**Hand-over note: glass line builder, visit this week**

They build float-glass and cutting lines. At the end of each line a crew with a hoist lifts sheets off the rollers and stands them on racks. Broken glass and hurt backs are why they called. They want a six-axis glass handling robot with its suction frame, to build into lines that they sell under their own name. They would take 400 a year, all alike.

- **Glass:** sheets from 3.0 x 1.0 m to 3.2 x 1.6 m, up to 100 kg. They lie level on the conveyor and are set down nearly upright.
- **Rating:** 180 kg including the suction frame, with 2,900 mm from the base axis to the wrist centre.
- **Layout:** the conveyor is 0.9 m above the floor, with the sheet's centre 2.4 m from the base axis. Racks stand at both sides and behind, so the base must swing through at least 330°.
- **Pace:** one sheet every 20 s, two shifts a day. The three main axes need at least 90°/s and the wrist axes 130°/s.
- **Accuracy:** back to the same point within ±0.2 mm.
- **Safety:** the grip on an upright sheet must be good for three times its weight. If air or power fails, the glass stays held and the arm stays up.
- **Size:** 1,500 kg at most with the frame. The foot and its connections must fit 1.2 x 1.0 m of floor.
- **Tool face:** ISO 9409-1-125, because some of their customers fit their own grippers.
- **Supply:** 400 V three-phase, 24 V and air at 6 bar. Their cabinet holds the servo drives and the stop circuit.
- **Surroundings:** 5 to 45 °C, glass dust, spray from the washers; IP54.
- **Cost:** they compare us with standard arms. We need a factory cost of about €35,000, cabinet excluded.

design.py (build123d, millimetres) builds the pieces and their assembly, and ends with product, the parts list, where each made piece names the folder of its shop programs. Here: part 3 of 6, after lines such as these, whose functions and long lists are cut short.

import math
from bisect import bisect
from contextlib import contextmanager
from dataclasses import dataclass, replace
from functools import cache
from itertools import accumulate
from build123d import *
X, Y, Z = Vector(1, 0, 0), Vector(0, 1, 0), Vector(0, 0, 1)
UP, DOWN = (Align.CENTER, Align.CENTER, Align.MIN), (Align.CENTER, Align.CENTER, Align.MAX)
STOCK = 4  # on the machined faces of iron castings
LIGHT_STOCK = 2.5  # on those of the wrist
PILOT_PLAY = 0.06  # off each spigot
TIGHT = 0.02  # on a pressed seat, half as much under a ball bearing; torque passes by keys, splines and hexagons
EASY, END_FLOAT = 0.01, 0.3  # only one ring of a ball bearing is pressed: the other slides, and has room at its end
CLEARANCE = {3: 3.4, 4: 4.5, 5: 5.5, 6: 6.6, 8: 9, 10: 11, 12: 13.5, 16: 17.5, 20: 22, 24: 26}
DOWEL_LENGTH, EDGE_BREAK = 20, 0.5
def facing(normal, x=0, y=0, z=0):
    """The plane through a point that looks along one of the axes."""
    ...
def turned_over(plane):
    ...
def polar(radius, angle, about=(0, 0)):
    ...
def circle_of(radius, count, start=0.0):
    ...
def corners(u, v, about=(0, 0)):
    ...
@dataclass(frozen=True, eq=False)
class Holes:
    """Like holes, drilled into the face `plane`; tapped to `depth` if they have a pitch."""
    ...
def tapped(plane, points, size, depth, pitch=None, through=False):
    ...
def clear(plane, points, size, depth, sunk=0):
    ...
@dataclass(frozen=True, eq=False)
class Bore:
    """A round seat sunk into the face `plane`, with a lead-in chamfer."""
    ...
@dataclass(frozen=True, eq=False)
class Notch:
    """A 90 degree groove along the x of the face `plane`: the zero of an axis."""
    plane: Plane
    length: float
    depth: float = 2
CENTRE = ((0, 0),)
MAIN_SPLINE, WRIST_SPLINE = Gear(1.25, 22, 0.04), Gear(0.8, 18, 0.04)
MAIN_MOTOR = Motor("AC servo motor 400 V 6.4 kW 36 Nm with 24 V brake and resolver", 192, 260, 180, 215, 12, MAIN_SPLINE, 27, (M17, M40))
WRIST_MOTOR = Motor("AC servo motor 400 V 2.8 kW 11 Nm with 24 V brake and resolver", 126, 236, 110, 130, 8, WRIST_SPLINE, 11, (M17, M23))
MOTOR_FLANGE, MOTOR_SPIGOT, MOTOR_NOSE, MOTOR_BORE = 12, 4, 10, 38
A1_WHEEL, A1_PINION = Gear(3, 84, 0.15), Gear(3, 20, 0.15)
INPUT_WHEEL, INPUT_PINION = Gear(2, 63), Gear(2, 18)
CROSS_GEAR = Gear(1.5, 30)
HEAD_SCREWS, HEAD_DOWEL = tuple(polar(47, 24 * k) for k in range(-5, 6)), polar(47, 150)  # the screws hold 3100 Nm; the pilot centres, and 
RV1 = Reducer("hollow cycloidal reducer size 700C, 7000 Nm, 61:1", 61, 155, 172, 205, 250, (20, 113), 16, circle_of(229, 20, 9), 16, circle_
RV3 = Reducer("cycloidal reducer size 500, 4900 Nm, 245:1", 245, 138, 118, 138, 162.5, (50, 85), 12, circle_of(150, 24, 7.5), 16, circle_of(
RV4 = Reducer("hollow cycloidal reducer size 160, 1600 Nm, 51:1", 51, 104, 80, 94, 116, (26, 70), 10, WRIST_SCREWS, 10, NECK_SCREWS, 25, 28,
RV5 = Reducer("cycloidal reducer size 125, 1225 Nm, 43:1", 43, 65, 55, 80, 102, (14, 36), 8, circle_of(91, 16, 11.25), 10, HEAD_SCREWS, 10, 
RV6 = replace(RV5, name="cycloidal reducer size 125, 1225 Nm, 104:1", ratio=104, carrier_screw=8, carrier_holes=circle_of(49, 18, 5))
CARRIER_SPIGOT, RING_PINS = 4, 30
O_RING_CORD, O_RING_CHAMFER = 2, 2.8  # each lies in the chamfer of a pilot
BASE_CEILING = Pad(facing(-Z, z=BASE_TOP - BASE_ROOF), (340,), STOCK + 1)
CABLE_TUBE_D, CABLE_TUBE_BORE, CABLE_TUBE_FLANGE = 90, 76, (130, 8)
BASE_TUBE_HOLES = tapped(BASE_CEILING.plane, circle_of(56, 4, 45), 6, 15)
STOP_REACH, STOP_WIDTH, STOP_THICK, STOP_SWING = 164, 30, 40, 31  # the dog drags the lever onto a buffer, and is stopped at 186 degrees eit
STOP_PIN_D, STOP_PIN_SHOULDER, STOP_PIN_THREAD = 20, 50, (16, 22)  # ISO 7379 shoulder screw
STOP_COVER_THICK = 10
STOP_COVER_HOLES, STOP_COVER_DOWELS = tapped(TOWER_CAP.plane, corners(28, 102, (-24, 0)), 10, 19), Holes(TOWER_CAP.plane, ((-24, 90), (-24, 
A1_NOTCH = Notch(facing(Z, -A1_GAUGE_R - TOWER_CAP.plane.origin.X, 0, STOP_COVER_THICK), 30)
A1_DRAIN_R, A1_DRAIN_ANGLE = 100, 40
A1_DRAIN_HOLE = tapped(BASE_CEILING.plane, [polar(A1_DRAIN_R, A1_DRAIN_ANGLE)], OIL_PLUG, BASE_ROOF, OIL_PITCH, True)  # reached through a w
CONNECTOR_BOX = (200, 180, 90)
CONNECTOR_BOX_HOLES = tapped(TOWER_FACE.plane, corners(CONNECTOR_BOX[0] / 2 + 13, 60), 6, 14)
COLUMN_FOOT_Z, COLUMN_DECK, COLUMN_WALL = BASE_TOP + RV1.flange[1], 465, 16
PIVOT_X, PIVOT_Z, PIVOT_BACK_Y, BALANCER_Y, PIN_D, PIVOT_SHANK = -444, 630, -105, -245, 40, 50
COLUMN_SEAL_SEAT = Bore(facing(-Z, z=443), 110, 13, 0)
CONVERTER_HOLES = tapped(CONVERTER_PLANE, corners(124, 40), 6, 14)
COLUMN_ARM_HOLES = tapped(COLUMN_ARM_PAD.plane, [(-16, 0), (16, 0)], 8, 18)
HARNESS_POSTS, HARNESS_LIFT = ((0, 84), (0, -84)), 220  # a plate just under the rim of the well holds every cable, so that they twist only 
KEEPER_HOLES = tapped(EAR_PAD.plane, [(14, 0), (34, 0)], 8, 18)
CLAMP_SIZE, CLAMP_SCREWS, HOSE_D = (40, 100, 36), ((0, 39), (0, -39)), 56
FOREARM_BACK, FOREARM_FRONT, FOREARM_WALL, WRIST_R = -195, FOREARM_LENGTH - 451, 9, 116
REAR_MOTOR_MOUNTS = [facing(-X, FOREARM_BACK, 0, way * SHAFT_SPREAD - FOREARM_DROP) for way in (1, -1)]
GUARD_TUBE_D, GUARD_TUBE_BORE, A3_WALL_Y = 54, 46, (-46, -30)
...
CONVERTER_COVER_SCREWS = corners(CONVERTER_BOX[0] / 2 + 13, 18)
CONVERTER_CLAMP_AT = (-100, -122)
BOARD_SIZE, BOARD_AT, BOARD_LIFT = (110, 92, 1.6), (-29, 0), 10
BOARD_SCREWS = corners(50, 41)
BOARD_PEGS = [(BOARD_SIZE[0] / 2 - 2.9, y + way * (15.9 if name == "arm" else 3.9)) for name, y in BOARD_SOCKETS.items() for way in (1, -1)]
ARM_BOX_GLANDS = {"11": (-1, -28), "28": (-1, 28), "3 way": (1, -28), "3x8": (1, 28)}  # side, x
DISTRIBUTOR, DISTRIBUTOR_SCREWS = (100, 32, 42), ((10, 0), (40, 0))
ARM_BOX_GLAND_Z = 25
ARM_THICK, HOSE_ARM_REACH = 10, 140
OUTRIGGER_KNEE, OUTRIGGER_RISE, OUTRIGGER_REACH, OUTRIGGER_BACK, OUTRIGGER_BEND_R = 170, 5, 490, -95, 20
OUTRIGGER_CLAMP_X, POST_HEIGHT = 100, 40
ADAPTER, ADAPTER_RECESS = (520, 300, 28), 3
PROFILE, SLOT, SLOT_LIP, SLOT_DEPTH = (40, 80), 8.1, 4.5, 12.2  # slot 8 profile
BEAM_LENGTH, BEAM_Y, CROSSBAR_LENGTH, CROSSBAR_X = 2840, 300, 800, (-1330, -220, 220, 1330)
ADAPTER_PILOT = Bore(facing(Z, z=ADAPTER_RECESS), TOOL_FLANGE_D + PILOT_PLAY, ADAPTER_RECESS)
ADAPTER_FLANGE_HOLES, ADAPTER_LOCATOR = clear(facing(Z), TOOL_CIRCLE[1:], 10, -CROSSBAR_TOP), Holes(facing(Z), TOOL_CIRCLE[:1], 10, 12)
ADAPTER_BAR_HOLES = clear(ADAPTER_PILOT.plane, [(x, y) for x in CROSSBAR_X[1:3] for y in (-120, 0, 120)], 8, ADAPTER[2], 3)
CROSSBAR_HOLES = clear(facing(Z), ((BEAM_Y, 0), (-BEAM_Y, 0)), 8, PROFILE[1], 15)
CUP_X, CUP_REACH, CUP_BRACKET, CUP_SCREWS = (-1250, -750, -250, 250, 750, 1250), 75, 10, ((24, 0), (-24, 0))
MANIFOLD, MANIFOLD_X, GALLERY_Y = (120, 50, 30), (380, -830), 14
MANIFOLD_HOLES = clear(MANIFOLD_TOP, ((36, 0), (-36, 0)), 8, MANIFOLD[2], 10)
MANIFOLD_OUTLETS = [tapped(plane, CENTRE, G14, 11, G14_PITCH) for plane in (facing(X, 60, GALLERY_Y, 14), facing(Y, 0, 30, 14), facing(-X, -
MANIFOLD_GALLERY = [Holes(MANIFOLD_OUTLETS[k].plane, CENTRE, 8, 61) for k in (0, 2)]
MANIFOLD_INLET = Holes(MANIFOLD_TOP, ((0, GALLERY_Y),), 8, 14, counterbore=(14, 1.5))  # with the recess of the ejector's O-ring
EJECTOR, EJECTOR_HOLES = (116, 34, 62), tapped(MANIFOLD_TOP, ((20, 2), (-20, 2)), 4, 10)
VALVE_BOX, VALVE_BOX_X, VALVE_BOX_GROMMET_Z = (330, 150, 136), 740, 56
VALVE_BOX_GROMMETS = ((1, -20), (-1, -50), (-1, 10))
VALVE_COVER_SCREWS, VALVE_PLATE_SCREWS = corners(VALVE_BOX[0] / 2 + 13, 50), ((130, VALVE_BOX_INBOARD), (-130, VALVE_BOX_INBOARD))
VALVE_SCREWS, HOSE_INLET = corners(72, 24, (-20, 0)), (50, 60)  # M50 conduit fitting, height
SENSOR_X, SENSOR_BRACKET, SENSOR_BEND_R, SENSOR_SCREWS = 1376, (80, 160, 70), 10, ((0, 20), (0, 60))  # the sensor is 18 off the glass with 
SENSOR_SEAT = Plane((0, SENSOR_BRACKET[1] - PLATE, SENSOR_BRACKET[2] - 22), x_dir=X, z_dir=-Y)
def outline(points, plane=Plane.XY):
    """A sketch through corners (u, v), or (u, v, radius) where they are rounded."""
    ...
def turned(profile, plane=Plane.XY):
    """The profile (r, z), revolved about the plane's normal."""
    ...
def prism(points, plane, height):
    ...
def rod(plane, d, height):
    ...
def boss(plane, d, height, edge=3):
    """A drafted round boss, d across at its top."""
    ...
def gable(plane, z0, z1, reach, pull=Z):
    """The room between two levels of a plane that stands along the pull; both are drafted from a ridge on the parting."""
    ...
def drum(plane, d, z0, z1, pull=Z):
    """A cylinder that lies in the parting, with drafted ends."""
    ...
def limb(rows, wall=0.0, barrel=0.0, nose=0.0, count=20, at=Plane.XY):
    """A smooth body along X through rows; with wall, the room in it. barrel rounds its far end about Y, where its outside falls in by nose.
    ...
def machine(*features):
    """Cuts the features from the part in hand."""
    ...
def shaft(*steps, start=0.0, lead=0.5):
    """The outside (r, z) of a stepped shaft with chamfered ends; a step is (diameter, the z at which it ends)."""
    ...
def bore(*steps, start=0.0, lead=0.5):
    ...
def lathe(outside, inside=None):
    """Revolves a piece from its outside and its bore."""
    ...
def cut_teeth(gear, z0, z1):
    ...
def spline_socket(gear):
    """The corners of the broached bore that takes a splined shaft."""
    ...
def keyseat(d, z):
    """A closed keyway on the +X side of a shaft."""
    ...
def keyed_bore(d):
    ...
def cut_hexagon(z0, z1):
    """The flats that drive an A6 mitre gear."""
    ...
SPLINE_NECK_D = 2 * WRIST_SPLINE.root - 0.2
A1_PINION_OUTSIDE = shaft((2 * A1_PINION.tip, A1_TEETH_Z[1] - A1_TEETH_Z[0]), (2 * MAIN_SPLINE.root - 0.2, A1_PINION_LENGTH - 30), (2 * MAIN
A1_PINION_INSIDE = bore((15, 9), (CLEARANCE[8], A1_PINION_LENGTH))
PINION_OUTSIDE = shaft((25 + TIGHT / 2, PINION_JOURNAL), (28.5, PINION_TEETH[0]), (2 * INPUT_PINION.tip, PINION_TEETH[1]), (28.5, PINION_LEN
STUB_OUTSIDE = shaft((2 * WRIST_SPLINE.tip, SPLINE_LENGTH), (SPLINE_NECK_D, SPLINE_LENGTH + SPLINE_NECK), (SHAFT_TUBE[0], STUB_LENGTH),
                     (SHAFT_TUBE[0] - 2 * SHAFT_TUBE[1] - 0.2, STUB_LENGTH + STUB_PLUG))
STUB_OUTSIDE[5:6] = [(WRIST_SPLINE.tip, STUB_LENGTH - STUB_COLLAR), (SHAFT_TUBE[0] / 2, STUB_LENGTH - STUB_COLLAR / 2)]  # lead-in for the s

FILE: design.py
TUBE_SHAFT_OUTSIDE = shaft((A5_MITRE_BORE + TIGHT / 2, A5_CIRCLIP), (TUBE_SHAFT_D, -A5_WHEEL_X), (A5_WHEEL_BORE + TIGHT, WHEEL_WIDTH - A5_WHEEL_X), (28.5, -GEAR_ROOM_X),
                           (25 + TIGHT / 2, 7 - GEAR_ROOM_X), start=TUBE_SHAFT_END)
TUBE_SHAFT_INSIDE = bore((NEEDLE_CUP[1] - 0.05, TUBE_SHAFT_END + NEEDLE_CUP[2]), (TUBE_SHAFT_BORE, 7 - GEAR_ROOM_X), start=TUBE_SHAFT_END)
CENTRE_SHAFT_OUTSIDE = shaft((NEEDLE_CUP[0] - 0.04, TUBE_SHAFT_END + NEEDLE_CUP[2] + END_FLOAT), (2 * WRIST_SPLINE.tip, CENTRE_SHAFT_END - SPLINE_LENGTH - SPLINE_NECK),
                             (SPLINE_NECK_D, CENTRE_SHAFT_END - SPLINE_LENGTH), (2 * WRIST_SPLINE.tip, CENTRE_SHAFT_END), start=A6_SHAFT_END)
CROSS_END = [(2 * CROSS_GEAR.tip, CROSS_TEETH[1]), (19, SPUR_Y[1] + 1), (15 + TIGHT / 2, SPUR_Y[1] + 8)]
CROSS_SHAFT_OUTSIDE = shaft((14, A6_MITRE_BACK + SHIM), (20 + TIGHT / 2, SPUR_FLOOR - 6), (26, CROSS_TEETH[0]), *CROSS_END, start=A6_SHAFT_END)
IDLER_OUTSIDE = shaft((15 + TIGHT / 2, SPUR_FLOOR), (19, CROSS_TEETH[0]), *CROSS_END, start=SPUR_FLOOR - 7)
WHEEL_TEETH = (WHEEL_HUB[1], WHEEL_WIDTH - WHEEL_HUB[1])
WHEEL_OUTSIDE = shaft(WHEEL_HUB, (2 * INPUT_WHEEL.tip, WHEEL_TEETH[1]), (WHEEL_HUB[0], WHEEL_WIDTH))
A4_WHEEL_SIDE = [(A4_HUB_CONE[0] / 2, 0), (A4_HUB_CONE[1] / 2, WHEEL_TEETH[0]), (INPUT_WHEEL.tip, WHEEL_TEETH[0])]
A4_WHEEL_OUTSIDE = A4_WHEEL_SIDE + [(r, WHEEL_WIDTH - z) for r, z in A4_WHEEL_SIDE[::-1]]


def make_a1_pinion():
    with BuildPart() as part:
        lathe(A1_PINION_OUTSIDE, A1_PINION_INSIDE)
        cut_teeth(A1_PINION, -1, A1_TEETH_Z[1] - A1_TEETH_Z[0] + 1)
        cut_teeth(MAIN_SPLINE, A1_PINION_LENGTH - 31, A1_PINION_LENGTH + 1)
    return part.part


PINION_INSIDE = bore(PINION_CAP, (13.4, PINION_LENGTH - PINION_CAP[1]), (PINION_CAP[0], PINION_LENGTH))


def make_input_pinion():
    with BuildPart() as part:
        lathe(PINION_OUTSIDE, PINION_INSIDE)
        cut_teeth(INPUT_PINION, PINION_TEETH[0] - 1, PINION_TEETH[1] + 1)
        extrude(outline(spline_socket(WRIST_SPLINE)), PINION_LENGTH, dir=Z, mode=Mode.SUBTRACT)
    return part.part


def make_wheel(d, outside=WHEEL_OUTSIDE):
    with BuildPart() as part:
        lathe(outside, bore((d, WHEEL_WIDTH)))
        extrude(keyed_bore(d), WHEEL_WIDTH, dir=Z, mode=Mode.SUBTRACT)
        cut_teeth(INPUT_WHEEL, -1, WHEEL_WIDTH + 1)
    return part.part


def make_shaft_stub():
    with BuildPart() as part:
        lathe(STUB_OUTSIDE)
        cut_teeth(WRIST_SPLINE, -1, SPLINE_LENGTH + 1)
    return part.part


def make_shaft_tube():
    with BuildPart() as part:
        with BuildSketch():
            Circle(SHAFT_TUBE[0] / 2)
            Circle(SHAFT_TUBE[0] / 2 - SHAFT_TUBE[1], mode=Mode.SUBTRACT)
        extrude(amount=SHAFT_TUBE_LENGTH)
    return part.part


STEADY_DROPS = [ARM_BOX_PAD.plane.origin.Z - mount.origin.Z for mount in REAR_MOTOR_MOUNTS]
STEADY_SIDE = [(STEADY_HEAD[0] / 2, -STEADY_HEAD[1], 3), (STEADY_HEAD[0] / 2, 0, 1), (STEADY_WIDTH / 2, 0, 2), (STEADY_WIDTH / 2, STEADY_DROPS[1] + STEADY_WIDTH / 2, 24)]
STEADY_OUTLINE = STEADY_SIDE + [(-u, v, r) for u, v, r in STEADY_SIDE[::-1]]
STEADY_SEATS = [Bore(facing(Z, 0, v, STEADY_THICK), 37 - TIGHT / 2, 7, 0.5) for v in STEADY_DROPS]
STEADY_PORTS = [Bore(seat.plane.offset(-7), 33, STEADY_THICK - 7, 0) for seat in STEADY_SEATS]
STEADY_SCREW_HOLES = clear(facing(-Y, 0, -STEADY_HEAD[1], STEADY_THICK / 2), [(v, u) for u, v in STEADY_HOLES.points], 6, STEADY_HEAD[1])


def make_shaft_steady():
    with BuildPart() as part:
        extrude(outline(STEADY_OUTLINE), STEADY_THICK, dir=Z)
        machine(*STEADY_SEATS, STEADY_SCREW_HOLES)
        machine(*STEADY_PORTS)
    return part.part


def make_shaft_spring():
    with BuildPart() as part:
        Cylinder(SPRING_D / 2, SPRING_FITTED, align=UP)
        Hole(SPRING_D / 2 - SPRING_WIRE)
    return part.part


def make_tube_shaft():
    with BuildPart() as part:
        lathe(TUBE_SHAFT_OUTSIDE, TUBE_SHAFT_INSIDE)
        keyseat(A5_MITRE_BORE, A5_MITRE_KEY)
        keyseat(A5_WHEEL_BORE, A5_WHEEL_KEY)
    return part.part


def make_centre_shaft():
    with BuildPart() as part:
        lathe(CENTRE_SHAFT_OUTSIDE)
        cut_hexagon(A6_SHAFT_END, A6_MITRE_BACK)
        machine(A6_END_HOLE)
        cut_teeth(WRIST_SPLINE, CENTRE_SHAFT_END - SPLINE_LENGTH - 1, CENTRE_SHAFT_END + 1)
    return part.part


def make_cross_shaft():
    with BuildPart() as part:
        lathe(CROSS_SHAFT_OUTSIDE)
        cut_hexagon(A6_SHAFT_END, A6_MITRE_BACK + SHIM)
        machine(A6_END_HOLE)
        cut_teeth(CROSS_GEAR, CROSS_TEETH[0] - 1, CROSS_TEETH[1] + 1)
    return part.part


def make_idler():
    with BuildPart() as part:
        lathe(IDLER_OUTSIDE)
        cut_teeth(CROSS_GEAR, CROSS_TEETH[0] - 1, CROSS_TEETH[1] + 1)
    return part.part


# ================================================================ wrist housings
PLATE_OUTSIDE = shaft((FOREARM_PILOT.d - 0.2, 0), (2 * WRIST_R, PLATE_THICK), start=-PLATE_SPIGOT, lead=1)
PLATE_INSIDE = bore((WRIST_MOTOR.pilot, MOTOR_SPIGOT + 1 - PLATE_SPIGOT), (33, PLATE_THICK), start=-PLATE_SPIGOT)
PLATE_INSIDE[:2] = bore((WRIST_MOTOR.pilot, 0), start=-PLATE_SPIGOT, lead=O_RING_CHAMFER)[:2]
INPUT_OUTSIDE = shaft((2 * WRIST_R, INPUT_LENGTH), lead=2)
INPUT_INSIDE = bore((61, INPUT_FLOOR), (2 * RV4.case_r, INPUT_LENGTH), lead=O_RING_CHAMFER)
TOOL_FLANGE_OUTSIDE = shaft((TOOL_FLANGE_D, TOOL_FLANGE), start=-CARRIER_SPIGOT, lead=1)
TOOL_FLANGE_INSIDE = bore((2 * RV6.carrier_r, 0), (40, TOOL_FLANGE - 8), (TOOL_CENTRING, TOOL_FLANGE), start=-CARRIER_SPIGOT)


def make_motor_plate():
    with BuildPart() as part:
        lathe(PLATE_OUTSIDE, PLATE_INSIDE)
        machine(*PLATE_SEATS, PLATE_HOLES, PLATE_DOWEL_HOLES, PLATE_MOTOR_HOLES)
        machine(*PLATE_SEAL_SEATS)
        machine(*PLATE_PORTS)
    return part.part


def make_input_housing():
    with BuildPart() as part:
        lathe(INPUT_OUTSIDE, INPUT_INSIDE)
        machine(*INPUT_ROOMS, *A4_OIL_PADS)
        machine(*INPUT_SEATS, INPUT_HOLES, INPUT_DOWEL_HOLES, *A4_OIL_HOLES)
        machine(*INPUT_RELIEFS)
        machine(INPUT_OIL_WAYS)
    return part.part


def make_tool_flange():
    with BuildPart() as part:
        lathe(TOOL_FLANGE_OUTSIDE, TOOL_FLANGE_INSIDE)
        machine(TOOL_HOLES, TOOL_LOCATOR, TOOL_CARRIER_HOLES, A6_MARK)
    return part.part


@cache
def wrist_body_outside():
    back, front = NECK_FACE.plane.origin.X - LIGHT_STOCK, A4_MOUNT.origin.X + NECK_FLANGE + LIGHT_STOCK
    left, right = HEAD_LEFT.plane.origin.Y + LIGHT_STOCK, -HEAD_HALF - LIGHT_STOCK
    with BuildPart() as part:
        add(limb(NECK_ROWS, count=8))
        add(drum(facing(X), 2 * NECK_FLANGE_R, back, front))
        add(drum(facing(Y), 2 * HEAD_R, right, left))
    return part.part


@cache
def wrist_body_rooms():
    with BuildPart() as rooms:
        add(turned([(0, -305), (33, -305), (33, -NECK_MOUTH), (28, 12 - NECK_MOUTH), (28, 0), (0, 0)], facing(X)) & gable(facing(X), -300, 10, 40))
        add(drum(facing(Y), 66, HEAD_SEAT.plane.origin.Y + HEAD_SEAT.depth - 0.5, 85))
        add(drum(facing(Y), HEAD_SEAT_CORE, -85, 0))
    return rooms.part

def make_wrist_body():
    seat = A4_MOUNT.origin.X + NECK_FLANGE
    with BuildPart() as part:
        add(wrist_body_outside())
        add(wrist_body_rooms(), mode=Mode.SUBTRACT)
        add(turned(corners(20, 3, (79, seat + 3)), facing(X)), mode=Mode.SUBTRACT)  # seat of the screw heads
        machine(NECK_FACE, HEAD_LEFT, HEAD_RIGHT, NECK_SEAT)
        machine(NECK_PILOT, NECK_WAY, HEAD_PILOT, HEAD_SEAL_SEAT, HEAD_SEAT)
        add(rod(facing(-X, -A5_CIRCLIP), *CIRCLIP_GROOVE), mode=Mode.SUBTRACT)
        machine(NECK_SEAL_SEAT, NECK_HOLES, HEAD_HOLES, HEAD_DOWEL_HOLES, NECK_GAUGE_HOLE, A4_MARK)
    return part.part


@cache
def swivel_outside():
    (inner, outer), front, back = CHEEK_Y, BARREL_FACE.plane.origin.X + LIGHT_STOCK, SWIVEL_FLOOR[0]
    with BuildPart() as part:
        add(turned([(0, 36), (122, 36), (RV6.flange_r - 1, 146), (0, 146)], facing(X)) & gable(facing(X), 40, 150, 124))
        add(turned([(0, inner - 5), (CHEEK_R, inner - 5), (CHEEK_R, outer + 1, 18), (0, outer + 1)], facing(Y)))
        add(gable(facing(Y), inner + 2, outer - 2, 124), mode=Mode.INTERSECT)
        add(turned([(0, back - 5), (70, back - 5), (RV6.flange_r, 139), (RV6.flange_r, front + 5), (0, front + 5)], facing(X)) & gable(facing(X), back - 2, front, RV6.flange_r + 1))
    return part.part


@cache
def swivel_rooms():
    seat, pocket = CUP_FACE.plane.origin.Y - LIGHT_STOCK, RV5.case_r - LIGHT_STOCK
    floor = seat + CUP_PILOT.depth
    with BuildPart() as rooms:
        add(turned([(0, 5), (106, 5), (106, seat), (pocket, seat), (pocket, floor, 6), (0, floor)], facing(Y)) & gable(facing(Y), 12, 130, 108))
        add(drum(facing(X), 2 * pocket, SWIVEL_FLOOR[1] + STOCK, 205))
    return rooms.part


def make_swivel_housing():
    with BuildPart() as part:
        add(swivel_outside())
        add(swivel_rooms(), mode=Mode.SUBTRACT)
        machine(CUP_FACE, BARREL_FACE, BARREL_BACK, A5_OIL_PAD, BARREL_OIL_PAD)
        machine(CUP_PILOT, BARREL_PILOT, CUP_HOLES, BARREL_HOLES)
        machine(BARREL_PORT, BARREL_SCREW_HOLES, BARREL_DOWEL_HOLES, A5_OIL_HOLE, BARREL_OIL_HOLE)
    return part.part


def spur_rim(plane, by=0.0):
    """The egg-shaped outline of the spur gear case, drawn in."""
    (nose, _), (tail, _), half = SPUR_OUTLINE[0], SPUR_OUTLINE[-1], max(v for _, v in SPUR_OUTLINE)
    side = [(nose + by + (u - nose) * (1 - 1.4 * by / (tail - nose)), v * (1 - by / half)) for u, v in SPUR_OUTLINE]
    curve = Edge.make_spline([plane.from_local_coords(p) for p in [(u, -v) for u, v in side[:0:-1]] + side], parameters=list(range(11)))
    return Wire([curve, Edge.make_line(curve @ 1, curve @ 0)])


@cache
def spur_casting():
    parting, front = SPUR_PLANE.offset(LIGHT_STOCK), SWIVEL_FLOOR[0] + LIGHT_STOCK
    box = [[(front + lean, -53 - lean), (front + lean, 53 + lean), (93 - lean, 53 + lean, 10), (56 - 1.5 * lean, 0, 28), (93 - lean, -53 - lean, 10)] for lean in (2.4, 0)]
    with BuildPart() as part:
        add(Solid.make_loft([spur_rim(parting), spur_rim(facing(-Y, y=-SPUR_Y[0]), 5)], True))
        add(Solid.make_loft([outline(rim, facing(-Y, y=y)).outer_wire() for rim, y in zip(box, (parting.origin.Y, 34))], True))
        add(boss(facing(Y, y=-SPUR_Y[0] - 1), 60, SPUR_Y[0] + 1 + SPUR_SPIGOT_END.plane.origin.Y + LIGHT_STOCK, 1))
    return part.part


def make_spur_housing():
    with BuildPart() as part:
        add(spur_casting())
        machine(SPUR_FACE, SPUR_FRONT, SPUR_SPIGOT_END)
        add(turned(corners(5, 10, (SPUR_JOURNAL / 2 + 5, 10)), SPUR_SHOULDER), mode=Mode.SUBTRACT)  # journal of the A5 support bearing
        with BuildSketch(SPUR_PLANE), Locations((CROSS_X[1], 0)):
            SlotCenterToCenter(CROSS_X[2], 2 * CROSS_GEAR.tip + 4)
        extrude(amount=SPUR_FLOOR - SPUR_Y[1], mode=Mode.SUBTRACT)
        machine(*SPUR_SEATS, SPUR_FRONT_PORT, SPUR_LID_HOLES, SPUR_DOWEL_HOLES, SPUR_FRONT_HOLES, SPUR_FRONT_DOWELS, SPUR_GAUGE_HOLE)
        machine(*SPUR_PORTS)
    return part.part


SLEEVE_OUTSIDE, SLEEVE_INSIDE = shaft((SUPPORT_CUP[0] - 0.03, SLEEVE_LENGTH), lead=1), bore((SLEEVE_BORE, SLEEVE_LENGTH))  # it grows to h6 on its journal


def make_wear_sleeve():
    with BuildPart() as part:
        lathe(SLEEVE_OUTSIDE, SLEEVE_INSIDE)
    return part.part


@cache
def lid_casting():
    with BuildPart() as part:
        add(Solid.make_loft([spur_rim(facing(Z, z=z), by) for z, by in ((-LIGHT_STOCK, 0), (LID_THICK - 6, 1), (LID_THICK - 2, 3), (LID_THICK, 7))], True))
    return part.part


def make_spur_lid():
    with BuildPart() as part:
        add(lid_casting())
        machine(LID_FACE, A6_OIL_PAD)
        machine(*LID_SEATS, LID_HOLES, LID_DOWEL_HOLES, LID_GAUGE_HOLE, A6_OIL_HOLE)
        machine(*LID_RELIEFS)
    return part.part


# ================================================================ tubes and the A1 stop
CABLE_TUBE_LENGTH = COLUMN_DECK + 10 - BASE_CEILING.plane.origin.Z
CABLE_TUBE_OUTSIDE = shaft(CABLE_TUBE_FLANGE[:1] + (0,), (CABLE_TUBE_D - PILOT_PLAY, CABLE_TUBE_LENGTH), start=-CABLE_TUBE_FLANGE[1], lead=1.5)
CABLE_TUBE_INSIDE = bore((CABLE_TUBE_BORE, CABLE_TUBE_LENGTH), start=-CABLE_TUBE_FLANGE[1], lead=2)
CABLE_TUBE_HOLES = clear(facing(-Z, z=-CABLE_TUBE_FLANGE[1]), BASE_TUBE_HOLES.points, 6, CABLE_TUBE_FLANGE[1])
GUARD_TUBE_OUTSIDE, GUARD_TUBE_INSIDE = shaft((GUARD_TUBE_D + 3 * TIGHT, GUARD_TUBE_SEAT.depth), lead=1), bore((GUARD_TUBE_BORE, GUARD_TUBE_SEAT.depth))
STOP_SIDE = [(-21, 21, 20), (14, 21, 10), (34, STOP_WIDTH / 2, 20), (STOP_REACH, STOP_WIDTH / 2, 12)]
STOP_LEVER = [(u, -v, r) for u, v, r in STOP_SIDE] + STOP_SIDE[::-1]
STOP_COVER_SIDE = [(-72, 124, 10), (56, 124, 10), (A1_NOTCH.plane.origin.X + 10, 24, 10)]
STOP_COVER_WINDOW = (A1_NOTCH.plane.origin.X - 20, 0)  # the notch runs out into it


def make_cable_tube():
    with BuildPart() as part:
        lathe(CABLE_TUBE_OUTSIDE, CABLE_TUBE_INSIDE)
        machine(CABLE_TUBE_HOLES)
    return part.part


def make_guard_tube():
    with BuildPart() as part:
        lathe(GUARD_TUBE_OUTSIDE, GUARD_TUBE_INSIDE)
    return part.part


def make_stop_lever():
    with BuildPart() as part:
        extrude(outline(STOP_LEVER), STOP_THICK, dir=Z)
        Hole(STOP_PIN_D / 2)
    return part.part


def dog_outline():
    (inner, outer), (reach, width) = DOG_R, DOG_NOSE
    with BuildSketch() as sketch:
        Circle(outer)
        Polygon((0, 0), polar(2 * outer, -DOG_ARC), polar(2 * outer, DOG_ARC), align=None, mode=Mode.INTERSECT)
        Rectangle(reach, width, align=(Align.MIN, Align.CENTER))
        Circle(inner, mode=Mode.SUBTRACT)
        fillet(sketch.vertices(), 10)
    return sketch.sketch.face()


def make_stop_dog():
    with BuildPart() as part:
        extrude(dog_outline(), DOG_THICK, dir=Z)
        machine(DOG_HOLES)
    return part.part


def make_stop_cover():
    with BuildPart() as part:
        extrude(outline([(u, -v, r) for u, v, r in STOP_COVER_SIDE] + STOP_COVER_SIDE[::-1]), STOP_COVER_THICK, dir=Z)
        pierce(STOP_COVER_HOLES.points, CLEARANCE[10])
        pierce(STOP_COVER_DOWELS.points, STOP_COVER_DOWELS.d)
        pierce([STOP_COVER_WINDOW], 20)
        machine(A1_NOTCH)
    return part.part


# ================================================================ counterbalance
BARREL_LENGTH = BARREL_X[1] - BARREL_X[0]
WELD_BEVEL = 5
BARREL_OUTSIDE = [(BARREL_D / 2 - WELD_BEVEL, 0), (BARREL_D / 2, WELD_BEVEL), *shaft((BARREL_D, BARREL_LENGTH), lead=1)[2:]]
BARREL_RELIEF_Z, BARREL_CONE_Z = BARREL_LENGTH - GLAND_THREAD[2] - 5, BARREL_PORTS.plane.origin.Z - 16
BARREL_INSIDE = [*bore((BARREL_BORE, 1))[:2], (BARREL_BORE / 2, BARREL_CONE_Z), (BARREL_MOUTH / 2, BARREL_CONE_Z + 4), (BARREL_MOUTH / 2, BARREL_RELIEF_Z - 4), (BARREL_MOUTH / 2 + 1.2, BARREL_RELIEF_Z),
                 (GLAND_THREAD[0] / 2, BARREL_RELIEF_Z), *bore((GLAND_THREAD[0], BARREL_LENGTH))[2:]]
GLAND_OUTSIDE = shaft((54, GLAND_SEAL_Z - 4), (BARREL_MOUTH - 0.1, GLAND_SEAL_Z), (GLAND_SEAL[0], GLAND_SEAL_Z + GLAND_SEAL[2]), (BARREL_MOUTH - 0.1, -GLAND_THREAD[2]), (GLAND_THREAD[0], -5),
                      (GLAND_THREAD[0] - 3, 0), (BARREL_D, GLAND_FLANGE), start=-GLAND_LENGTH, lead=1)
GLAND_INSIDE = bore((ROD_D, ROD_SEAL_Z), (ROD_SEAL[1], ROD_SEAL_Z + ROD_SEAL[2]), (ROD_D, WIPER_Z), (WIPER[1], WIPER_Z + WIPER[2]), (ROD_D, GLAND_FLANGE), start=-GLAND_LENGTH)
PISTON_OUTSIDE = shaft((BARREL_BORE - 0.1, PISTON_SEAL_Z), (PISTON_SEAL[0], PISTON_SEAL_Z + PISTON_SEAL[2]), (BARREL_BORE - 0.1, PISTON_LENGTH), lead=1)
PISTON_MOUTH = [(PISTON_PILOT[0] / 2, PISTON_THREAD), *bore((PISTON_PILOT[0], PISTON_LENGTH), lead=O_RING_CHAMFER)[2:]]
PISTON_INSIDE = [*bore((ROD_THREAD[0], PISTON_LENGTH))[:2], (ROD_THREAD[0] / 2, PISTON_THREAD), *PISTON_MOUTH]
ROD_OUTSIDE = shaft((ROD_THREAD[0], -PISTON_PILOT[1] - 5), (ROD_THREAD[0] - 3, -PISTON_PILOT[1]), (PISTON_PILOT[0] - 0.04, 0), (ROD_D - 0.06, ROD_LENGTH),
                    (ROD_THREAD[0] - 3, ROD_LENGTH + 5), (ROD_THREAD[0], ROD_LENGTH + ROD_THREAD[1]), start=-PISTON_STUD, lead=1.5)
PIN_OUTSIDE = shaft((PIN_D + TIGHT, 0), start=-PIN_LENGTH, lead=1)
PIVOT_OUTSIDE = shaft((PIVOT_SHANK + TIGHT, -PIVOT_OVERHANG), (56, 10 - PIVOT_OVERHANG), (PIVOT_SHANK, -PIVOT_JOURNAL), (PIN_D + TIGHT / 2, 0), start=-PIVOT_LENGTH)  # 172 MPa in bending at 280 bar
SPACER_OUTSIDE, SPACER_INSIDE = shaft((PIVOT_SHANK, SPACER_LENGTH)), bore((PIN_D, SPACER_LENGTH))
HEAD_OUTLINE = [(way * u, way * v, r) for way in (1, -1) for u, v, r in
                ((HEAD_ARM[0] / 2, -HEAD_ARM[1], 6), (HEAD_ARM[0] / 2, -58, 14), (54, -26, 30), (54, 26, 30), (HEAD_ARM[0] / 2, 58, 14), (HEAD_ARM[0] / 2, HEAD_ARM[1], 6))]


def eye_outline(eye):
    radius, _, length, neck = eye
    with BuildSketch() as sketch:
        Circle(radius)
        Rectangle(length, neck, align=(Align.MIN, Align.CENTER))
        fillet(sketch.vertices().filter_by_position(Axis.X, 1, radius - 1), 20)
    return sketch.sketch.face()


def eye_bores(eye):
    _, d, width = BEARINGS["NA6908"]
    seat = Bore(facing(Z, z=eye[1] / 2), d - TIGHT, (eye[1] + width) / 2)
    return seat, Bore(seat.plane.offset(-seat.depth), EYE_SEALS["Narrow eye seal"][1], eye[1] - seat.depth, 0)


def make_cylinder_eye():
    with BuildPart() as part:
        extrude(eye_outline(CYLINDER_EYE), CYLINDER_EYE[1] / 2, both=True)
        machine(*eye_bores(CYLINDER_EYE), EYE_VENT, GREASE_WAYS[CYLINDER_EYE])
        machine(BREATHER_HOLE, NIPPLE_HOLES[CYLINDER_EYE])
    return part.part


def make_rod_eye():
    with BuildPart() as part:
        extrude(eye_outline(ROD_EYE), ROD_EYE[1] / 2, both=True)
        machine(*eye_bores(ROD_EYE), ROD_EYE_HOLE, GREASE_WAYS[ROD_EYE])
        machine(NIPPLE_HOLES[ROD_EYE])
    return part.part


def make_barrel():
    with BuildPart() as part:
        lathe(BARREL_OUTSIDE, BARREL_INSIDE)
        machine(BARREL_PORTS)
    return part.part


def make_cylinder_head():
    with BuildPart() as part:
        extrude(outline(HEAD_OUTLINE), HEAD_THICK / 2, both=True)
        Hole(BARREL_D / 2 + 0.1)
        for port, faces in HEAD_FACES.items():
            machine(port, *faces)
        machine(*HEAD_GALLERY, *HEAD_WAYS)
    return part.part


def make_gland():
    with BuildPart() as part:
        lathe(GLAND_OUTSIDE, GLAND_INSIDE)
        machine(GLAND_KEY_HOLES)
    return part.part


def make_piston():
    with BuildPart() as part:
        lathe(PISTON_OUTSIDE, PISTON_INSIDE)
    return part.part


def make_piston_rod():
    with BuildPart() as part:
        lathe(ROD_OUTSIDE)
    return part.part


def make_balancer_pin():
    with BuildPart() as part:
        lathe(PIN_OUTSIDE)
        machine(PIN_HOLES)
    return part.part


def make_pivot_pin():
    with BuildPart() as part:
        lathe(PIVOT_OUTSIDE)
        machine(PIN_HOLES, PIN_TIE_HOLE)
    return part.part


def make_eye_spacer():
    with BuildPart() as part:
        lathe(SPACER_OUTSIDE, SPACER_INSIDE)
    return part.part


# ================================================================ plates and boxes
def pierce(points, d):
    with Locations(*points):
        Hole(d / 2)


def shifted(points, by):
    return [(u + by[0], v + by[1]) for u, v in points]


def rounded(length, width, radius, about=(0, 0)):
    return [(u, v, radius) for u, v in corners(length / 2, width / 2, about)]


def make_pivot_cap():
    with BuildPart() as part:
        Cylinder(CYLINDER_EYE[0] - 2, KEEPER_THICK, align=UP)
        pierce(PIN_SCREWS, CLEARANCE[8])
    return part.part


KEEPER_SCREWS = (*shifted(PIN_SCREWS, (-20, 0)), *KEEPER_HOLES.points)


def make_keeper():
    with BuildPart() as part:
        with BuildSketch() as oval:
            for v, mode in ((74, Mode.ADD), (-74, Mode.INTERSECT)):
                with Locations((0, v)):
                    Circle(100, mode=mode)
            fillet(oval.vertices(), 17)
        extrude(amount=KEEPER_THICK)
        pierce(KEEPER_SCREWS, CLEARANCE[8])
    return part.part


def tray(length, width, height):
    """A folded cover, open toward -z, with a screw flange at each end; its side walls lap the end walls, and are welded to them."""
    inner, outer = SHEET_R, SHEET_R + SHEET
    end, side = length / 2, width / 2
    foot = [(end - SHEET, height - outer), (end - SHEET, 0, outer), (end + BOX_FLANGE, 0), (end + BOX_FLANGE, SHEET), (end, SHEET, inner), (end, height - outer)]
    for wall, plane, reach in ((end, Plane.XZ, side), (side, Plane.YZ, end)):
        half = [(wall - SHEET, height - SHEET, inner), (wall - SHEET, height / 2), (wall, height / 2), (wall, height, outer)]
        extrude(outline(half + [(-p[0], *p[1:]) for p in half[::-1]], plane), reach - outer - CORNER_GAP, both=True)
    for way in (1, -1):
        extrude(outline([(way * p[0], *p[1:]) for p in foot], Plane.XZ), side - SHEET - CORNER_GAP, both=True)
        extrude(outline(corners(end, SHEET / 2, (0, way * (side - SHEET / 2)))), height - outer, dir=Z)


def box_seat(box):
    return outline(rounded(box[0] + 2 * BOX_FLANGE, box[1] + 6, 4))


def make_gasket(box, screws):
    with BuildPart() as part:
        extrude(box_seat(box), GASKET, dir=Z)
        extrude(outline(rounded(box[0] - 10, box[1] - 7, 2)), GASKET, dir=Z, mode=Mode.SUBTRACT)
        pierce(screws, CLEARANCE[6])
    return part.part


def make_connector_gasket():
    return make_gasket(CONNECTOR_BOX, CONNECTOR_BOX_HOLES.points)


def make_converter_gasket():
    return make_gasket(CONVERTER_BOX, CONVERTER_COVER_SCREWS)


def make_arm_box_gasket():
    return make_gasket(ARM_BOX, ARM_BOX_HOLES.points)


def gland_hole(kind):
    return CABLE_GLANDS[kind][0] + 0.5


def make_gland_plate():
    """The floor of the connector box."""
    with BuildPart() as part:
        extrude(box_seat(CONNECTOR_BOX), PLATE, dir=Z)
        pierce(CONNECTOR_BOX_HOLES.points, CLEARANCE[6])
        pierce(EARTH_HOLE.points, CLEARANCE[8])
        for kind, spot in zip(TRUNK_GLANDS, TRUNK_ON_BASE):
            pierce([spot], gland_hole(kind))
    return part.part


def make_harness_plate():
    side = [(14, -HARNESS_POSTS[0][1] - 14, 12), (54, -30, 20), (54, 44, 20), (14, HARNESS_POSTS[0][1] + 14, 12)]
    with BuildPart() as part:
        extrude(outline(side + [(-u, v, r) for u, v, r in side[::-1]]), PLATE, dir=Z)
        pierce(HARNESS_POSTS, CLEARANCE[8])
        for kind, spot in zip(TRUNK_GLANDS, TRUNK_ON_COLUMN):
            pierce([spot], gland_hole(kind))
    return part.part


def wall_spots(box, spots, z):
    return [facing(side * Y, x, side * (box[1] / 2 - SHEET), z) for side, x in spots]


def make_connector_box():
    with BuildPart() as part:
        tray(*CONNECTOR_BOX)
        pierce(CONNECTOR_BOX_HOLES.points, CLEARANCE[6])
        pierce([*POWER_SOCKET_SCREWS, PANEL_STUD], CLEARANCE[4])
        pierce(PANEL_SPOTS, PANEL_THREAD[0] + 0.5)
        extrude(outline(rounded(*POWER_SOCKET_WINDOW, 3, POWER_SOCKET_AT)), CONNECTOR_BOX[2], dir=Z, mode=Mode.SUBTRACT)
    return part.part


def make_converter_cover():
    with BuildPart() as part:
        tray(*CONVERTER_BOX)
        pierce(CONVERTER_COVER_SCREWS, CLEARANCE[6])
    return part.part


ARM_BOX_SPOTS = dict(zip(ARM_BOX_GLANDS, wall_spots(ARM_BOX, ARM_BOX_GLANDS.values(), ARM_BOX_GLAND_Z)))


def make_arm_box():
    with BuildPart() as part:
        tray(*ARM_BOX)
        pierce(ARM_BOX_HOLES.points, CLEARANCE[6])
        pierce([*DISTRIBUTOR_SCREWS, ARM_BOX_STUD], CLEARANCE[4])
        add([rod(spot, gland_hole(kind), SHEET) for kind, spot in ARM_BOX_SPOTS.items()], mode=Mode.SUBTRACT)
    return part.part


def make_valve_box():
    with BuildPart() as part:
        tray(*VALVE_BOX)
        pierce(VALVE_COVER_SCREWS, CLEARANCE[6])
        add([rod(spot, GROMMET_HOLE, SHEET) for spot in wall_spots(VALVE_BOX, VALVE_BOX_GROMMETS, VALVE_BOX_GROMMET_Z)], mode=Mode.SUBTRACT)
        add(rod(facing(X, z=HOSE_INLET[1]), HOSE_INLET[0] + 0.5, VALVE_BOX[0]), mode=Mode.SUBTRACT)
    return part.part


CONVERTER_PLATE_TAPS = [(CONVERTER_COVER_SCREWS, 6), (shifted(CLAMP_SCREWS, CONVERTER_CLAMP_AT), 8), (shifted(BOARD_SCREWS, BOARD_AT), 3)]
VALVE_PLATE_TAPS = [(VALVE_COVER_SCREWS, 6), (VALVE_SCREWS, 6)]
HOSE_ARM_TAPS = [(shifted(CLAMP_SCREWS, (0, -HOSE_ARM_REACH)), 8)]


def make_converter_plate():
    with BuildPart() as part:
        extrude(outline([(138, 58, 8), (-138, 58, 8), (-138, -176, 12), (-66, -176, 12), (-40, -58, 20), (138, -58, 8)]), ARM_THICK, dir=Z)
        pierce(CONVERTER_HOLES.points, CLEARANCE[6])
        pierce([CONVERTER_GLAND_AT], gland_hole("4 way"))
        for points, size in CONVERTER_PLATE_TAPS:
            pierce(points, size)
    return part.part


def make_valve_plate():
    with BuildPart() as part:
        extrude(outline(rounded(VALVE_BOX[0] + 2 * BOX_FLANGE, VALVE_BOX[1] + 4, 6)), PLATE, dir=Z)
        pierce(VALVE_PLATE_SCREWS, CLEARANCE[8])
        for points, size in VALVE_PLATE_TAPS:
            pierce(points, size)
    return part.part


def make_hose_arm():
    with BuildPart() as part:
        extrude(outline([(30, 16, 8), (-30, 16, 8), (-22, -HOSE_ARM_REACH - 54, 8), (22, -HOSE_ARM_REACH - 54, 8)]), ARM_THICK, dir=Z)
        pierce(COLUMN_ARM_HOLES.points, CLEARANCE[8])
        pierce(*HOSE_ARM_TAPS[0])
    return part.part


OUTRIGGER_SLOPE = Pos(OUTRIGGER_KNEE, 0, OUTRIGGER_BEND_R + ARM_THICK) * Rot(0, -OUTRIGGER_RISE, 0) * Pos(0, 0, -OUTRIGGER_BEND_R - ARM_THICK)
OUTRIGGER_ROOT = [(OUTRIGGER_KNEE, 50), (OUTRIGGER_BACK, 50, 12), (OUTRIGGER_BACK, -50, 12), (OUTRIGGER_KNEE, -50)]
OUTRIGGER_SIDE = [(0, 50), (50, 50, 30), (160, 22, 60), (OUTRIGGER_REACH - 90, 22, 30), (OUTRIGGER_REACH - 50, 50, 10), (OUTRIGGER_REACH, 50, 10)]
OUTRIGGER_ARM = [(p[0], -p[1], *p[2:]) for p in OUTRIGGER_SIDE] + OUTRIGGER_SIDE[::-1]


def make_outrigger():
    with BuildPart() as part:
        extrude(outline(OUTRIGGER_ROOT), ARM_THICK, dir=Z)
        revolve(part.faces().sort_by(Axis.X)[-1], Axis((OUTRIGGER_KNEE, 0, OUTRIGGER_BEND_R + ARM_THICK), -Y), OUTRIGGER_RISE)
        add(OUTRIGGER_SLOPE * prism(OUTRIGGER_ARM, Plane.XY, ARM_THICK))
        pierce(OUTRIGGER_HOLES.points, CLEARANCE[10])
        pierce(shifted(CLAMP_SCREWS, (OUTRIGGER_CLAMP_X, 0)), 8)
        pierce([OUTRIGGER_SLOPE * Pos(OUTRIGGER_REACH - 22, v) for _, v in CLAMP_SCREWS], 8)
    return part.part


def make_sensor_bracket():
    width, drop, foot = SENSOR_BRACKET
    with BuildPart() as part:
        extrude(outline([(2, 0), (drop, 0, SENSOR_BEND_R + PLATE), (drop, foot), (drop - PLATE, foot), (drop - PLATE, PLATE, SENSOR_BEND_R), (2, PLATE)], Plane.YZ), width / 2, both=True)
        pierce(SENSOR_SCREWS, CLEARANCE[8])
        add(rod(turned_over(SENSOR_SEAT), PANEL_THREAD[0] + 0.5, PLATE), mode=Mode.SUBTRACT)
    return part.part


def make_converter_board():
    with BuildPart() as part:
        Box(*BOARD_SIZE, align=UP)
        pierce(BOARD_SCREWS, 3.2)
        pierce(BOARD_PEGS, 1.65)
    return part.part

# ================================================================ suction frame
def profile_section():
    """The outline of the 40 x 80 profile about its middle, its centre void, and its two core holes."""
    half = [(SLOT / 2, 0), (SLOT / 2, SLOT_LIP), (10, SLOT_LIP), (10, 7.5), (5, SLOT_DEPTH)]
    groove = [(-u, v) for u, v in half] + half[::-1]
    rim = []
    for turn, (across, out) in zip((0, 90, 180, 270), (PROFILE, PROFILE[::-1]) * 2):
        side = [(1.5 - across / 2, 0), *((at + u, v) for at in range(20 - across // 2, across // 2, 40) for u, v in groove), (across / 2 - 1.5, 0)]
        rim += [tuple(Vector(u, v - out / 2).rotate(Axis.Z, turn))[:2] for u, v in side]
    return rim, [(16, 6), (9, 6), (3, 13), (-3, 13), (-9, 6), (-16, 6), (-16, -6), (-9, -6), (-3, -13), (3, -13), (9, -6), (16, -6)], ((0, 20), (0, -20))


def profile(length):
    """A length of profile along X, with its top on z = 0."""
    rim, void, cores = profile_section()
    with BuildSketch(facing(X, z=-PROFILE[1] / 2)) as sketch:
        Polygon(*rim, align=None)
        Polygon(*void, align=None, mode=Mode.SUBTRACT)
        with Locations(*cores):
            Circle(3.4, mode=Mode.SUBTRACT)
    extrude(sketch.sketch, length / 2, both=True)


def make_beam():
    with BuildPart() as part:
        profile(BEAM_LENGTH)
    return part.part


def make_crossbar():
    with BuildPart() as part:
        profile(CROSSBAR_LENGTH)
        machine(CROSSBAR_HOLES)
    return part.part


def make_adapter_plate():
    with BuildPart() as part:
        extrude(outline(rounded(*ADAPTER[:2], 16), ADAPTER_PILOT.plane), ADAPTER[2], dir=-Z)
        chamfer(part.edges().filter_by(Plane.XY), EDGE_BREAK)
        machine(ADAPTER_PILOT, ADAPTER_BAR_HOLES)
        machine(ADAPTER_FLANGE_HOLES, ADAPTER_LOCATOR)
    return part.part


def make_cup_bracket():
    with BuildPart() as part:
        extrude(outline([(40, -18, 6), (40, 20, 10), (20, CUP_REACH + 22, 14), (-20, CUP_REACH + 22, 14), (-40, 20, 10), (-40, -18, 6)]), CUP_BRACKET, dir=Z)
        pierce(CUP_SCREWS, CLEARANCE[8])
        pierce([(0, CUP_REACH)], PANEL_THREAD[0] + 0.5)
    return part.part


def make_manifold():
    with BuildPart() as part:
        with Locations((0, (MANIFOLD[1] - PROFILE[0]) / 2)):
            Box(*MANIFOLD, align=UP)
        machine(MANIFOLD_HOLES, *MANIFOLD_OUTLETS, EJECTOR_HOLES)
        machine(*MANIFOLD_GALLERY)
        machine(MANIFOLD_INLET)
    return part.part


# ================================================================ bought: servo motors
def make_ring(d, outside, width):
    with BuildPart() as part:
        Cylinder(outside / 2, width, align=UP)
        Hole(d / 2)
    return part.part


def motor_sizes(motor):
    """Radii of the shaft, its bearings, the magnets and the stator's seat, and where the rear shield starts and ends."""
    shaft_r = motor.spline.tip + 7
    return shaft_r, round(1.75 * shaft_r), round(0.25 * motor.side), round(0.4 * motor.side), round(0.76 * motor.length), round(0.84 * motor.length)


def make_motor_housing(motor):
    shaft_r, bearing_r, _, room_r, _, end = motor_sizes(motor)
    with BuildPart() as part:
        extrude(outline(rounded(motor.side, motor.side, motor.side / 12)), end, dir=Z)
        with BuildSketch(facing(Z, z=MOTOR_FLANGE)), PolarLocations(motor.circle / 2 + 30, 4, 45):
            SlotCenterToCenter(60, 2.2 * motor.screw)
        extrude(amount=end, mode=Mode.SUBTRACT)
        with BuildSketch(*(facing(Z, z=round(share * motor.length)) for share in (0.14, 0.55))):  # seams of the shields
            Rectangle(motor.side, motor.side)
            RectangleRounded(motor.side - 3, motor.side - 3, motor.side / 12, mode=Mode.SUBTRACT)
        extrude(amount=2, mode=Mode.SUBTRACT)
        Cylinder((motor.pilot - PILOT_PLAY) / 2, MOTOR_SPIGOT, align=DOWN)
        add(turned([(0, -MOTOR_SPIGOT), (shaft_r + 0.5, -MOTOR_SPIGOT), (shaft_r + 0.5, 4), (bearing_r, 4), (bearing_r, 20), (room_r, 20), (room_r, end), (0, end)]), mode=Mode.SUBTRACT)
        pierce(motor.holes, CLEARANCE[motor.screw])
        add([rod(turned_over(socket), 16, 24) for socket in motor.sockets], mode=Mode.SUBTRACT)
    return part.part


def make_motor_cap(motor):
    shaft_r, bearing_r, _, room_r, shield, end = motor_sizes(motor)
    with BuildPart() as part:
        with BuildSketch(facing(Z, z=end)) as sketch:
            Rectangle(motor.side - 8, motor.side - 8)
            chamfer(sketch.vertices(), 0.31 * motor.side)
        extrude(amount=motor.length - end)
        chamfer(part.edges().group_by(Axis.Z)[-1], 5)
        add(rod(facing(Z, z=shield), 2 * room_r, end - shield))
        add(rod(facing(Z, z=shield), 2 * bearing_r, motor.length - shield - 5), mode=Mode.SUBTRACT)
    return part.part


def make_motor_stator(motor):
    _, _, magnet_r, room_r, _, _ = motor_sizes(motor)
    with BuildPart() as part:
        with BuildSketch(facing(Z, z=26)):
            Circle(room_r)
            Circle(magnet_r + 1, mode=Mode.SUBTRACT)
            with PolarLocations((magnet_r + room_r) / 2 - 2, 12):
                Rectangle((room_r - magnet_r) / 2, magnet_r / 5, mode=Mode.SUBTRACT)
        extrude(amount=round(0.46 * motor.length))
    return part.part


def make_motor_rotor(motor):
    shaft_r, _, magnet_r, _, _, _ = motor_sizes(motor)
    with BuildPart() as part:
        lathe(shaft((2 * shaft_r, 30), (2 * magnet_r, 22 + round(0.46 * motor.length)), (2 * shaft_r, motor.length - 10), start=-MOTOR_NOSE))
        extrude(outline(spline_socket(motor.spline), facing(Z, z=-MOTOR_NOSE)), MOTOR_BORE, dir=Z, mode=Mode.SUBTRACT)
        if motor is MAIN_MOTOR:
            machine(tapped(facing(-Z, z=MOTOR_BORE - MOTOR_NOSE), CENTRE, 8, 20))
    return part.part


def make_motor_bearing(motor):
    shaft_r, bearing_r, *_ = motor_sizes(motor)
    middle = (shaft_r + bearing_r) / 2
    with BuildPart() as part:
        add(make_ring(2 * shaft_r + 0.06, 2 * bearing_r, 16))
        add([turned(corners(3, 1, (middle, z))) for z in (0, 16)], mode=Mode.SUBTRACT)
    return part.part


def make_motor_brake(motor):
    shaft_r, _, _, room_r, shield, _ = motor_sizes(motor)
    with BuildPart() as part:
        lathe(shaft((2 * room_r - 10, shield - 30), (2 * room_r - 22, shield - 24), (2 * room_r - 10, shield), start=shield - 36), bore((2 * shaft_r + 1, shield), start=shield - 36))
    return part.part


def make_motor_resolver(motor):
    shaft_r, bearing_r, _, _, _, end = motor_sizes(motor)
    with BuildPart() as part:
        lathe(shaft((2 * bearing_r, end + 24), start=end + 4), bore((2 * shaft_r + 1, end + 24), start=end + 4))
    return part.part


def make_motor_socket(size):
    """An angled receptacle; its thread points along +X."""
    with BuildPart() as part:
        Cylinder(8, 8, align=DOWN)
        extrude(outline(rounded(size.body, size.body, size.body // 5)), size.body, dir=Z)
        add(rod(size.mouth, size.thread[0], 12))
    return part.part


def make_motor_plug(size):
    nut, grip = size.thread[0] / 2, size.plug - 14
    with BuildPart() as part:
        lathe(shaft((size.body + 1, 20), (size.body - 2, size.plug - 12), (size.cable + 9, size.plug)),
              [(nut, 0), (nut, 12), (0, 12), (0, grip), (size.cable / 2, grip), (size.cable / 2, size.plug)])
    return part.part


# ================================================================ bought: reducers
def reducer_sizes(rv):
    """Radii of the main bearings' seat, a crank's journal and a ring pin."""
    return rv.carrier_r + round(0.45 * (rv.case_r - rv.carrier_r)), round(0.08 * rv.case_r), round(0.035 * rv.carrier_r, 1)


def make_reducer_case(rv):
    seat_r, _, pin_r = reducer_sizes(rv)
    ring_r = rv.carrier_r + pin_r + 0.5
    with BuildPart() as part:
        lathe(shaft((2 * rv.case_r - PILOT_PLAY, rv.flange[0]), (2 * rv.flange_r, rv.flange[1]), (2 * rv.case_r - PILOT_PLAY, rv.z(0.82)), start=6, lead=1),
              bore((2 * seat_r, rv.z(0.32)), (2 * ring_r, rv.z(0.62)), (2 * seat_r, rv.z(0.82)), start=6))
        add([rod(facing(Z, u, v, rv.z(0.32)), 2 * pin_r, rv.z(0.62) - rv.z(0.32)) for u, v in circle_of(ring_r, RING_PINS, 4)])
        pierce(rv.case_holes, CLEARANCE[rv.case_screw])
        if rv in (RV4, RV6):
            machine(Notch(Plane((rv.case_r, 0, 6), x_dir=Z, z_dir=X), 14, 1))  # index of the zero mark
        if rv is RV1:
            add([Rot(0, 0, 18 * k) * prism(rounded(36, 104, 12), facing(X, rv.flange_r - 30, 0, rv.flange[0]), 40) for k in range(20)], mode=Mode.SUBTRACT)
    return part.part


def make_reducer_carrier(rv):
    _, crank_r, _ = reducer_sizes(rv)
    with BuildPart() as part:
        lathe(shaft((2 * rv.carrier_r - PILOT_PLAY, rv.z(0.32))))
        lathe(shaft((2 * rv.carrier_r - PILOT_PLAY, rv.z(0.82)), start=rv.z(0.62)))
        add([rod(facing(Z, u, v, rv.z(0.32)), 2.6 * crank_r, rv.z(0.62) - rv.z(0.32)) for u, v in circle_of(rv.crank_circle_r, 3, 60)])
        add([rod(facing(Z, u, v, rv.z(0.2)), 2 * crank_r, rv.length) for u, v in circle_of(rv.crank_circle_r, 3)], mode=Mode.SUBTRACT)
        add(rod(facing(Z, z={RV1: 20, RV3: 8, RV6: 8}.get(rv, 0)), 2 * rv.shaft_r + 0.06, rv.length), mode=Mode.SUBTRACT)
        if rv is RV1:
            add(rod(facing(Z, z=19.95), 2 * rv.shaft_r + 9, 8.1), mode=Mode.SUBTRACT)  # race of the centre gear
            Hole(COLUMN_SEAL_SEAT.d / 2)
            machine(Holes(facing(-Z), A1_DRAIN_HOLE.points, 12, rv.z(0.32)))  # oil ways to the drain
            add(Rot(0, 0, -A1_DRAIN_ANGLE) * rod(facing(X, z=24), 7, rv.carrier_r + 1), mode=Mode.SUBTRACT)
        if rv is RV5:
            machine(Holes(facing(-Z, *HEAD_DOWEL), CENTRE, 10, 11), Holes(facing(-Z), circle_of(27, 3, 30), 8, rv.z(0.32)))  # dowel hole, oil ways
        if rv is RV6:
            add(rod(facing(Z, z=8), 2 * rv.shaft_r + 7, 5.1), mode=Mode.SUBTRACT)  # race of the input gear
        machine(carrier_threads(rv))
    return part.part


def carrier_threads(rv):
    return tapped(facing(-Z), rv.carrier_holes, rv.carrier_screw, min(2 * rv.carrier_screw, rv.z(0.32) - 3.5))


def make_reducer_disc(rv):
    """One of the two cycloidal discs; its lobes are drawn clear of the ring pins"""
    _, crank_r, pin_r = reducer_sizes(rv)
    step = 90 / (RING_PINS - 1)
    crest = [polar(rv.carrier_r - pin_r * (1, 0.5, 0, 0.5)[k % 4], k * step) for k in range(1, 4 * RING_PINS - 2)]
    with BuildPart() as part:
        with BuildSketch():
            add(Face(Wire([Edge.make_three_point_arc(*crest[k:k + 3]) for k in range(0, len(crest) - 2, 2)])))
            Circle(rv.shaft_r + 3, mode=Mode.SUBTRACT)
            with PolarLocations(rv.crank_circle_r, 3):
                Circle(1.3 * crank_r, mode=Mode.SUBTRACT)
            with PolarLocations(rv.crank_circle_r, 3, 60):
                Circle(1.3 * crank_r + 2, mode=Mode.SUBTRACT)
        extrude(amount=rv.z(0.13), dir=Z)
    return part.part


def make_reducer_crank(rv):
    _, crank_r, _ = reducer_sizes(rv)
    with BuildPart() as part:
        lathe(shaft((2 * crank_r, rv.z(0.33)), (2.6 * crank_r, rv.z(0.61)), (2 * crank_r, rv.z(0.85)), (2 * (rv.crank_circle_r - rv.sun_r) - 0.6, rv.length), start=rv.z(0.2)))
    return part.part


def make_reducer_cover(rv):
    """It closes the input stage, and takes the input gear's thrust."""
    r, top = rv.case_r - 6, rv.length + 2.3
    with BuildPart() as part:
        add(turned([(r - 2, rv.z(0.82)), (r, rv.z(0.82)), (r, top), (0, top), (0, top - 2), (r - 2, top - 2)]))
        pierce(circle_of(0.7 * r, 6), 0.3 * r)
    return part.part


def make_reducer_bearing(rv):
    return make_ring(2 * rv.carrier_r, 2 * reducer_sizes(rv)[0], rv.z(0.12))


def make_reducer_seal(rv):
    return make_shaft_seal(2 * rv.carrier_r - PILOT_PLAY, 2 * reducer_sizes(rv)[0], rv.z(0.07))


def make_packing(seat, lip, width):
    """A hydraulic seal, from the floor of its groove to its free lip."""
    heel = (seat + 0.15 * (lip - seat)) / 2
    with BuildPart() as part:
        add(turned([(seat / 2, 0), (heel, 0), (lip / 2, 0.35 * width), (lip / 2, 0.65 * width), (heel, width), (seat / 2, width)]))
    return part.part


def make_shaft_seal(d, outside, width):
    r, rim, wall = d / 2, outside / 2, min(2, (outside - d) / 8)
    lip = r - min(0.14 * (rim - r), 0.06 * r)  # as it stands free
    with BuildPart() as part:
        add(turned([(r + wall / 2, 0), (rim, 0), (rim, width), (rim - wall, width), (rim - wall, wall), (r + 1.5 * wall, wall), (r + 1.25 * wall, width - 1), (lip, width - 1), (lip, width - 2)]))
    return part.part
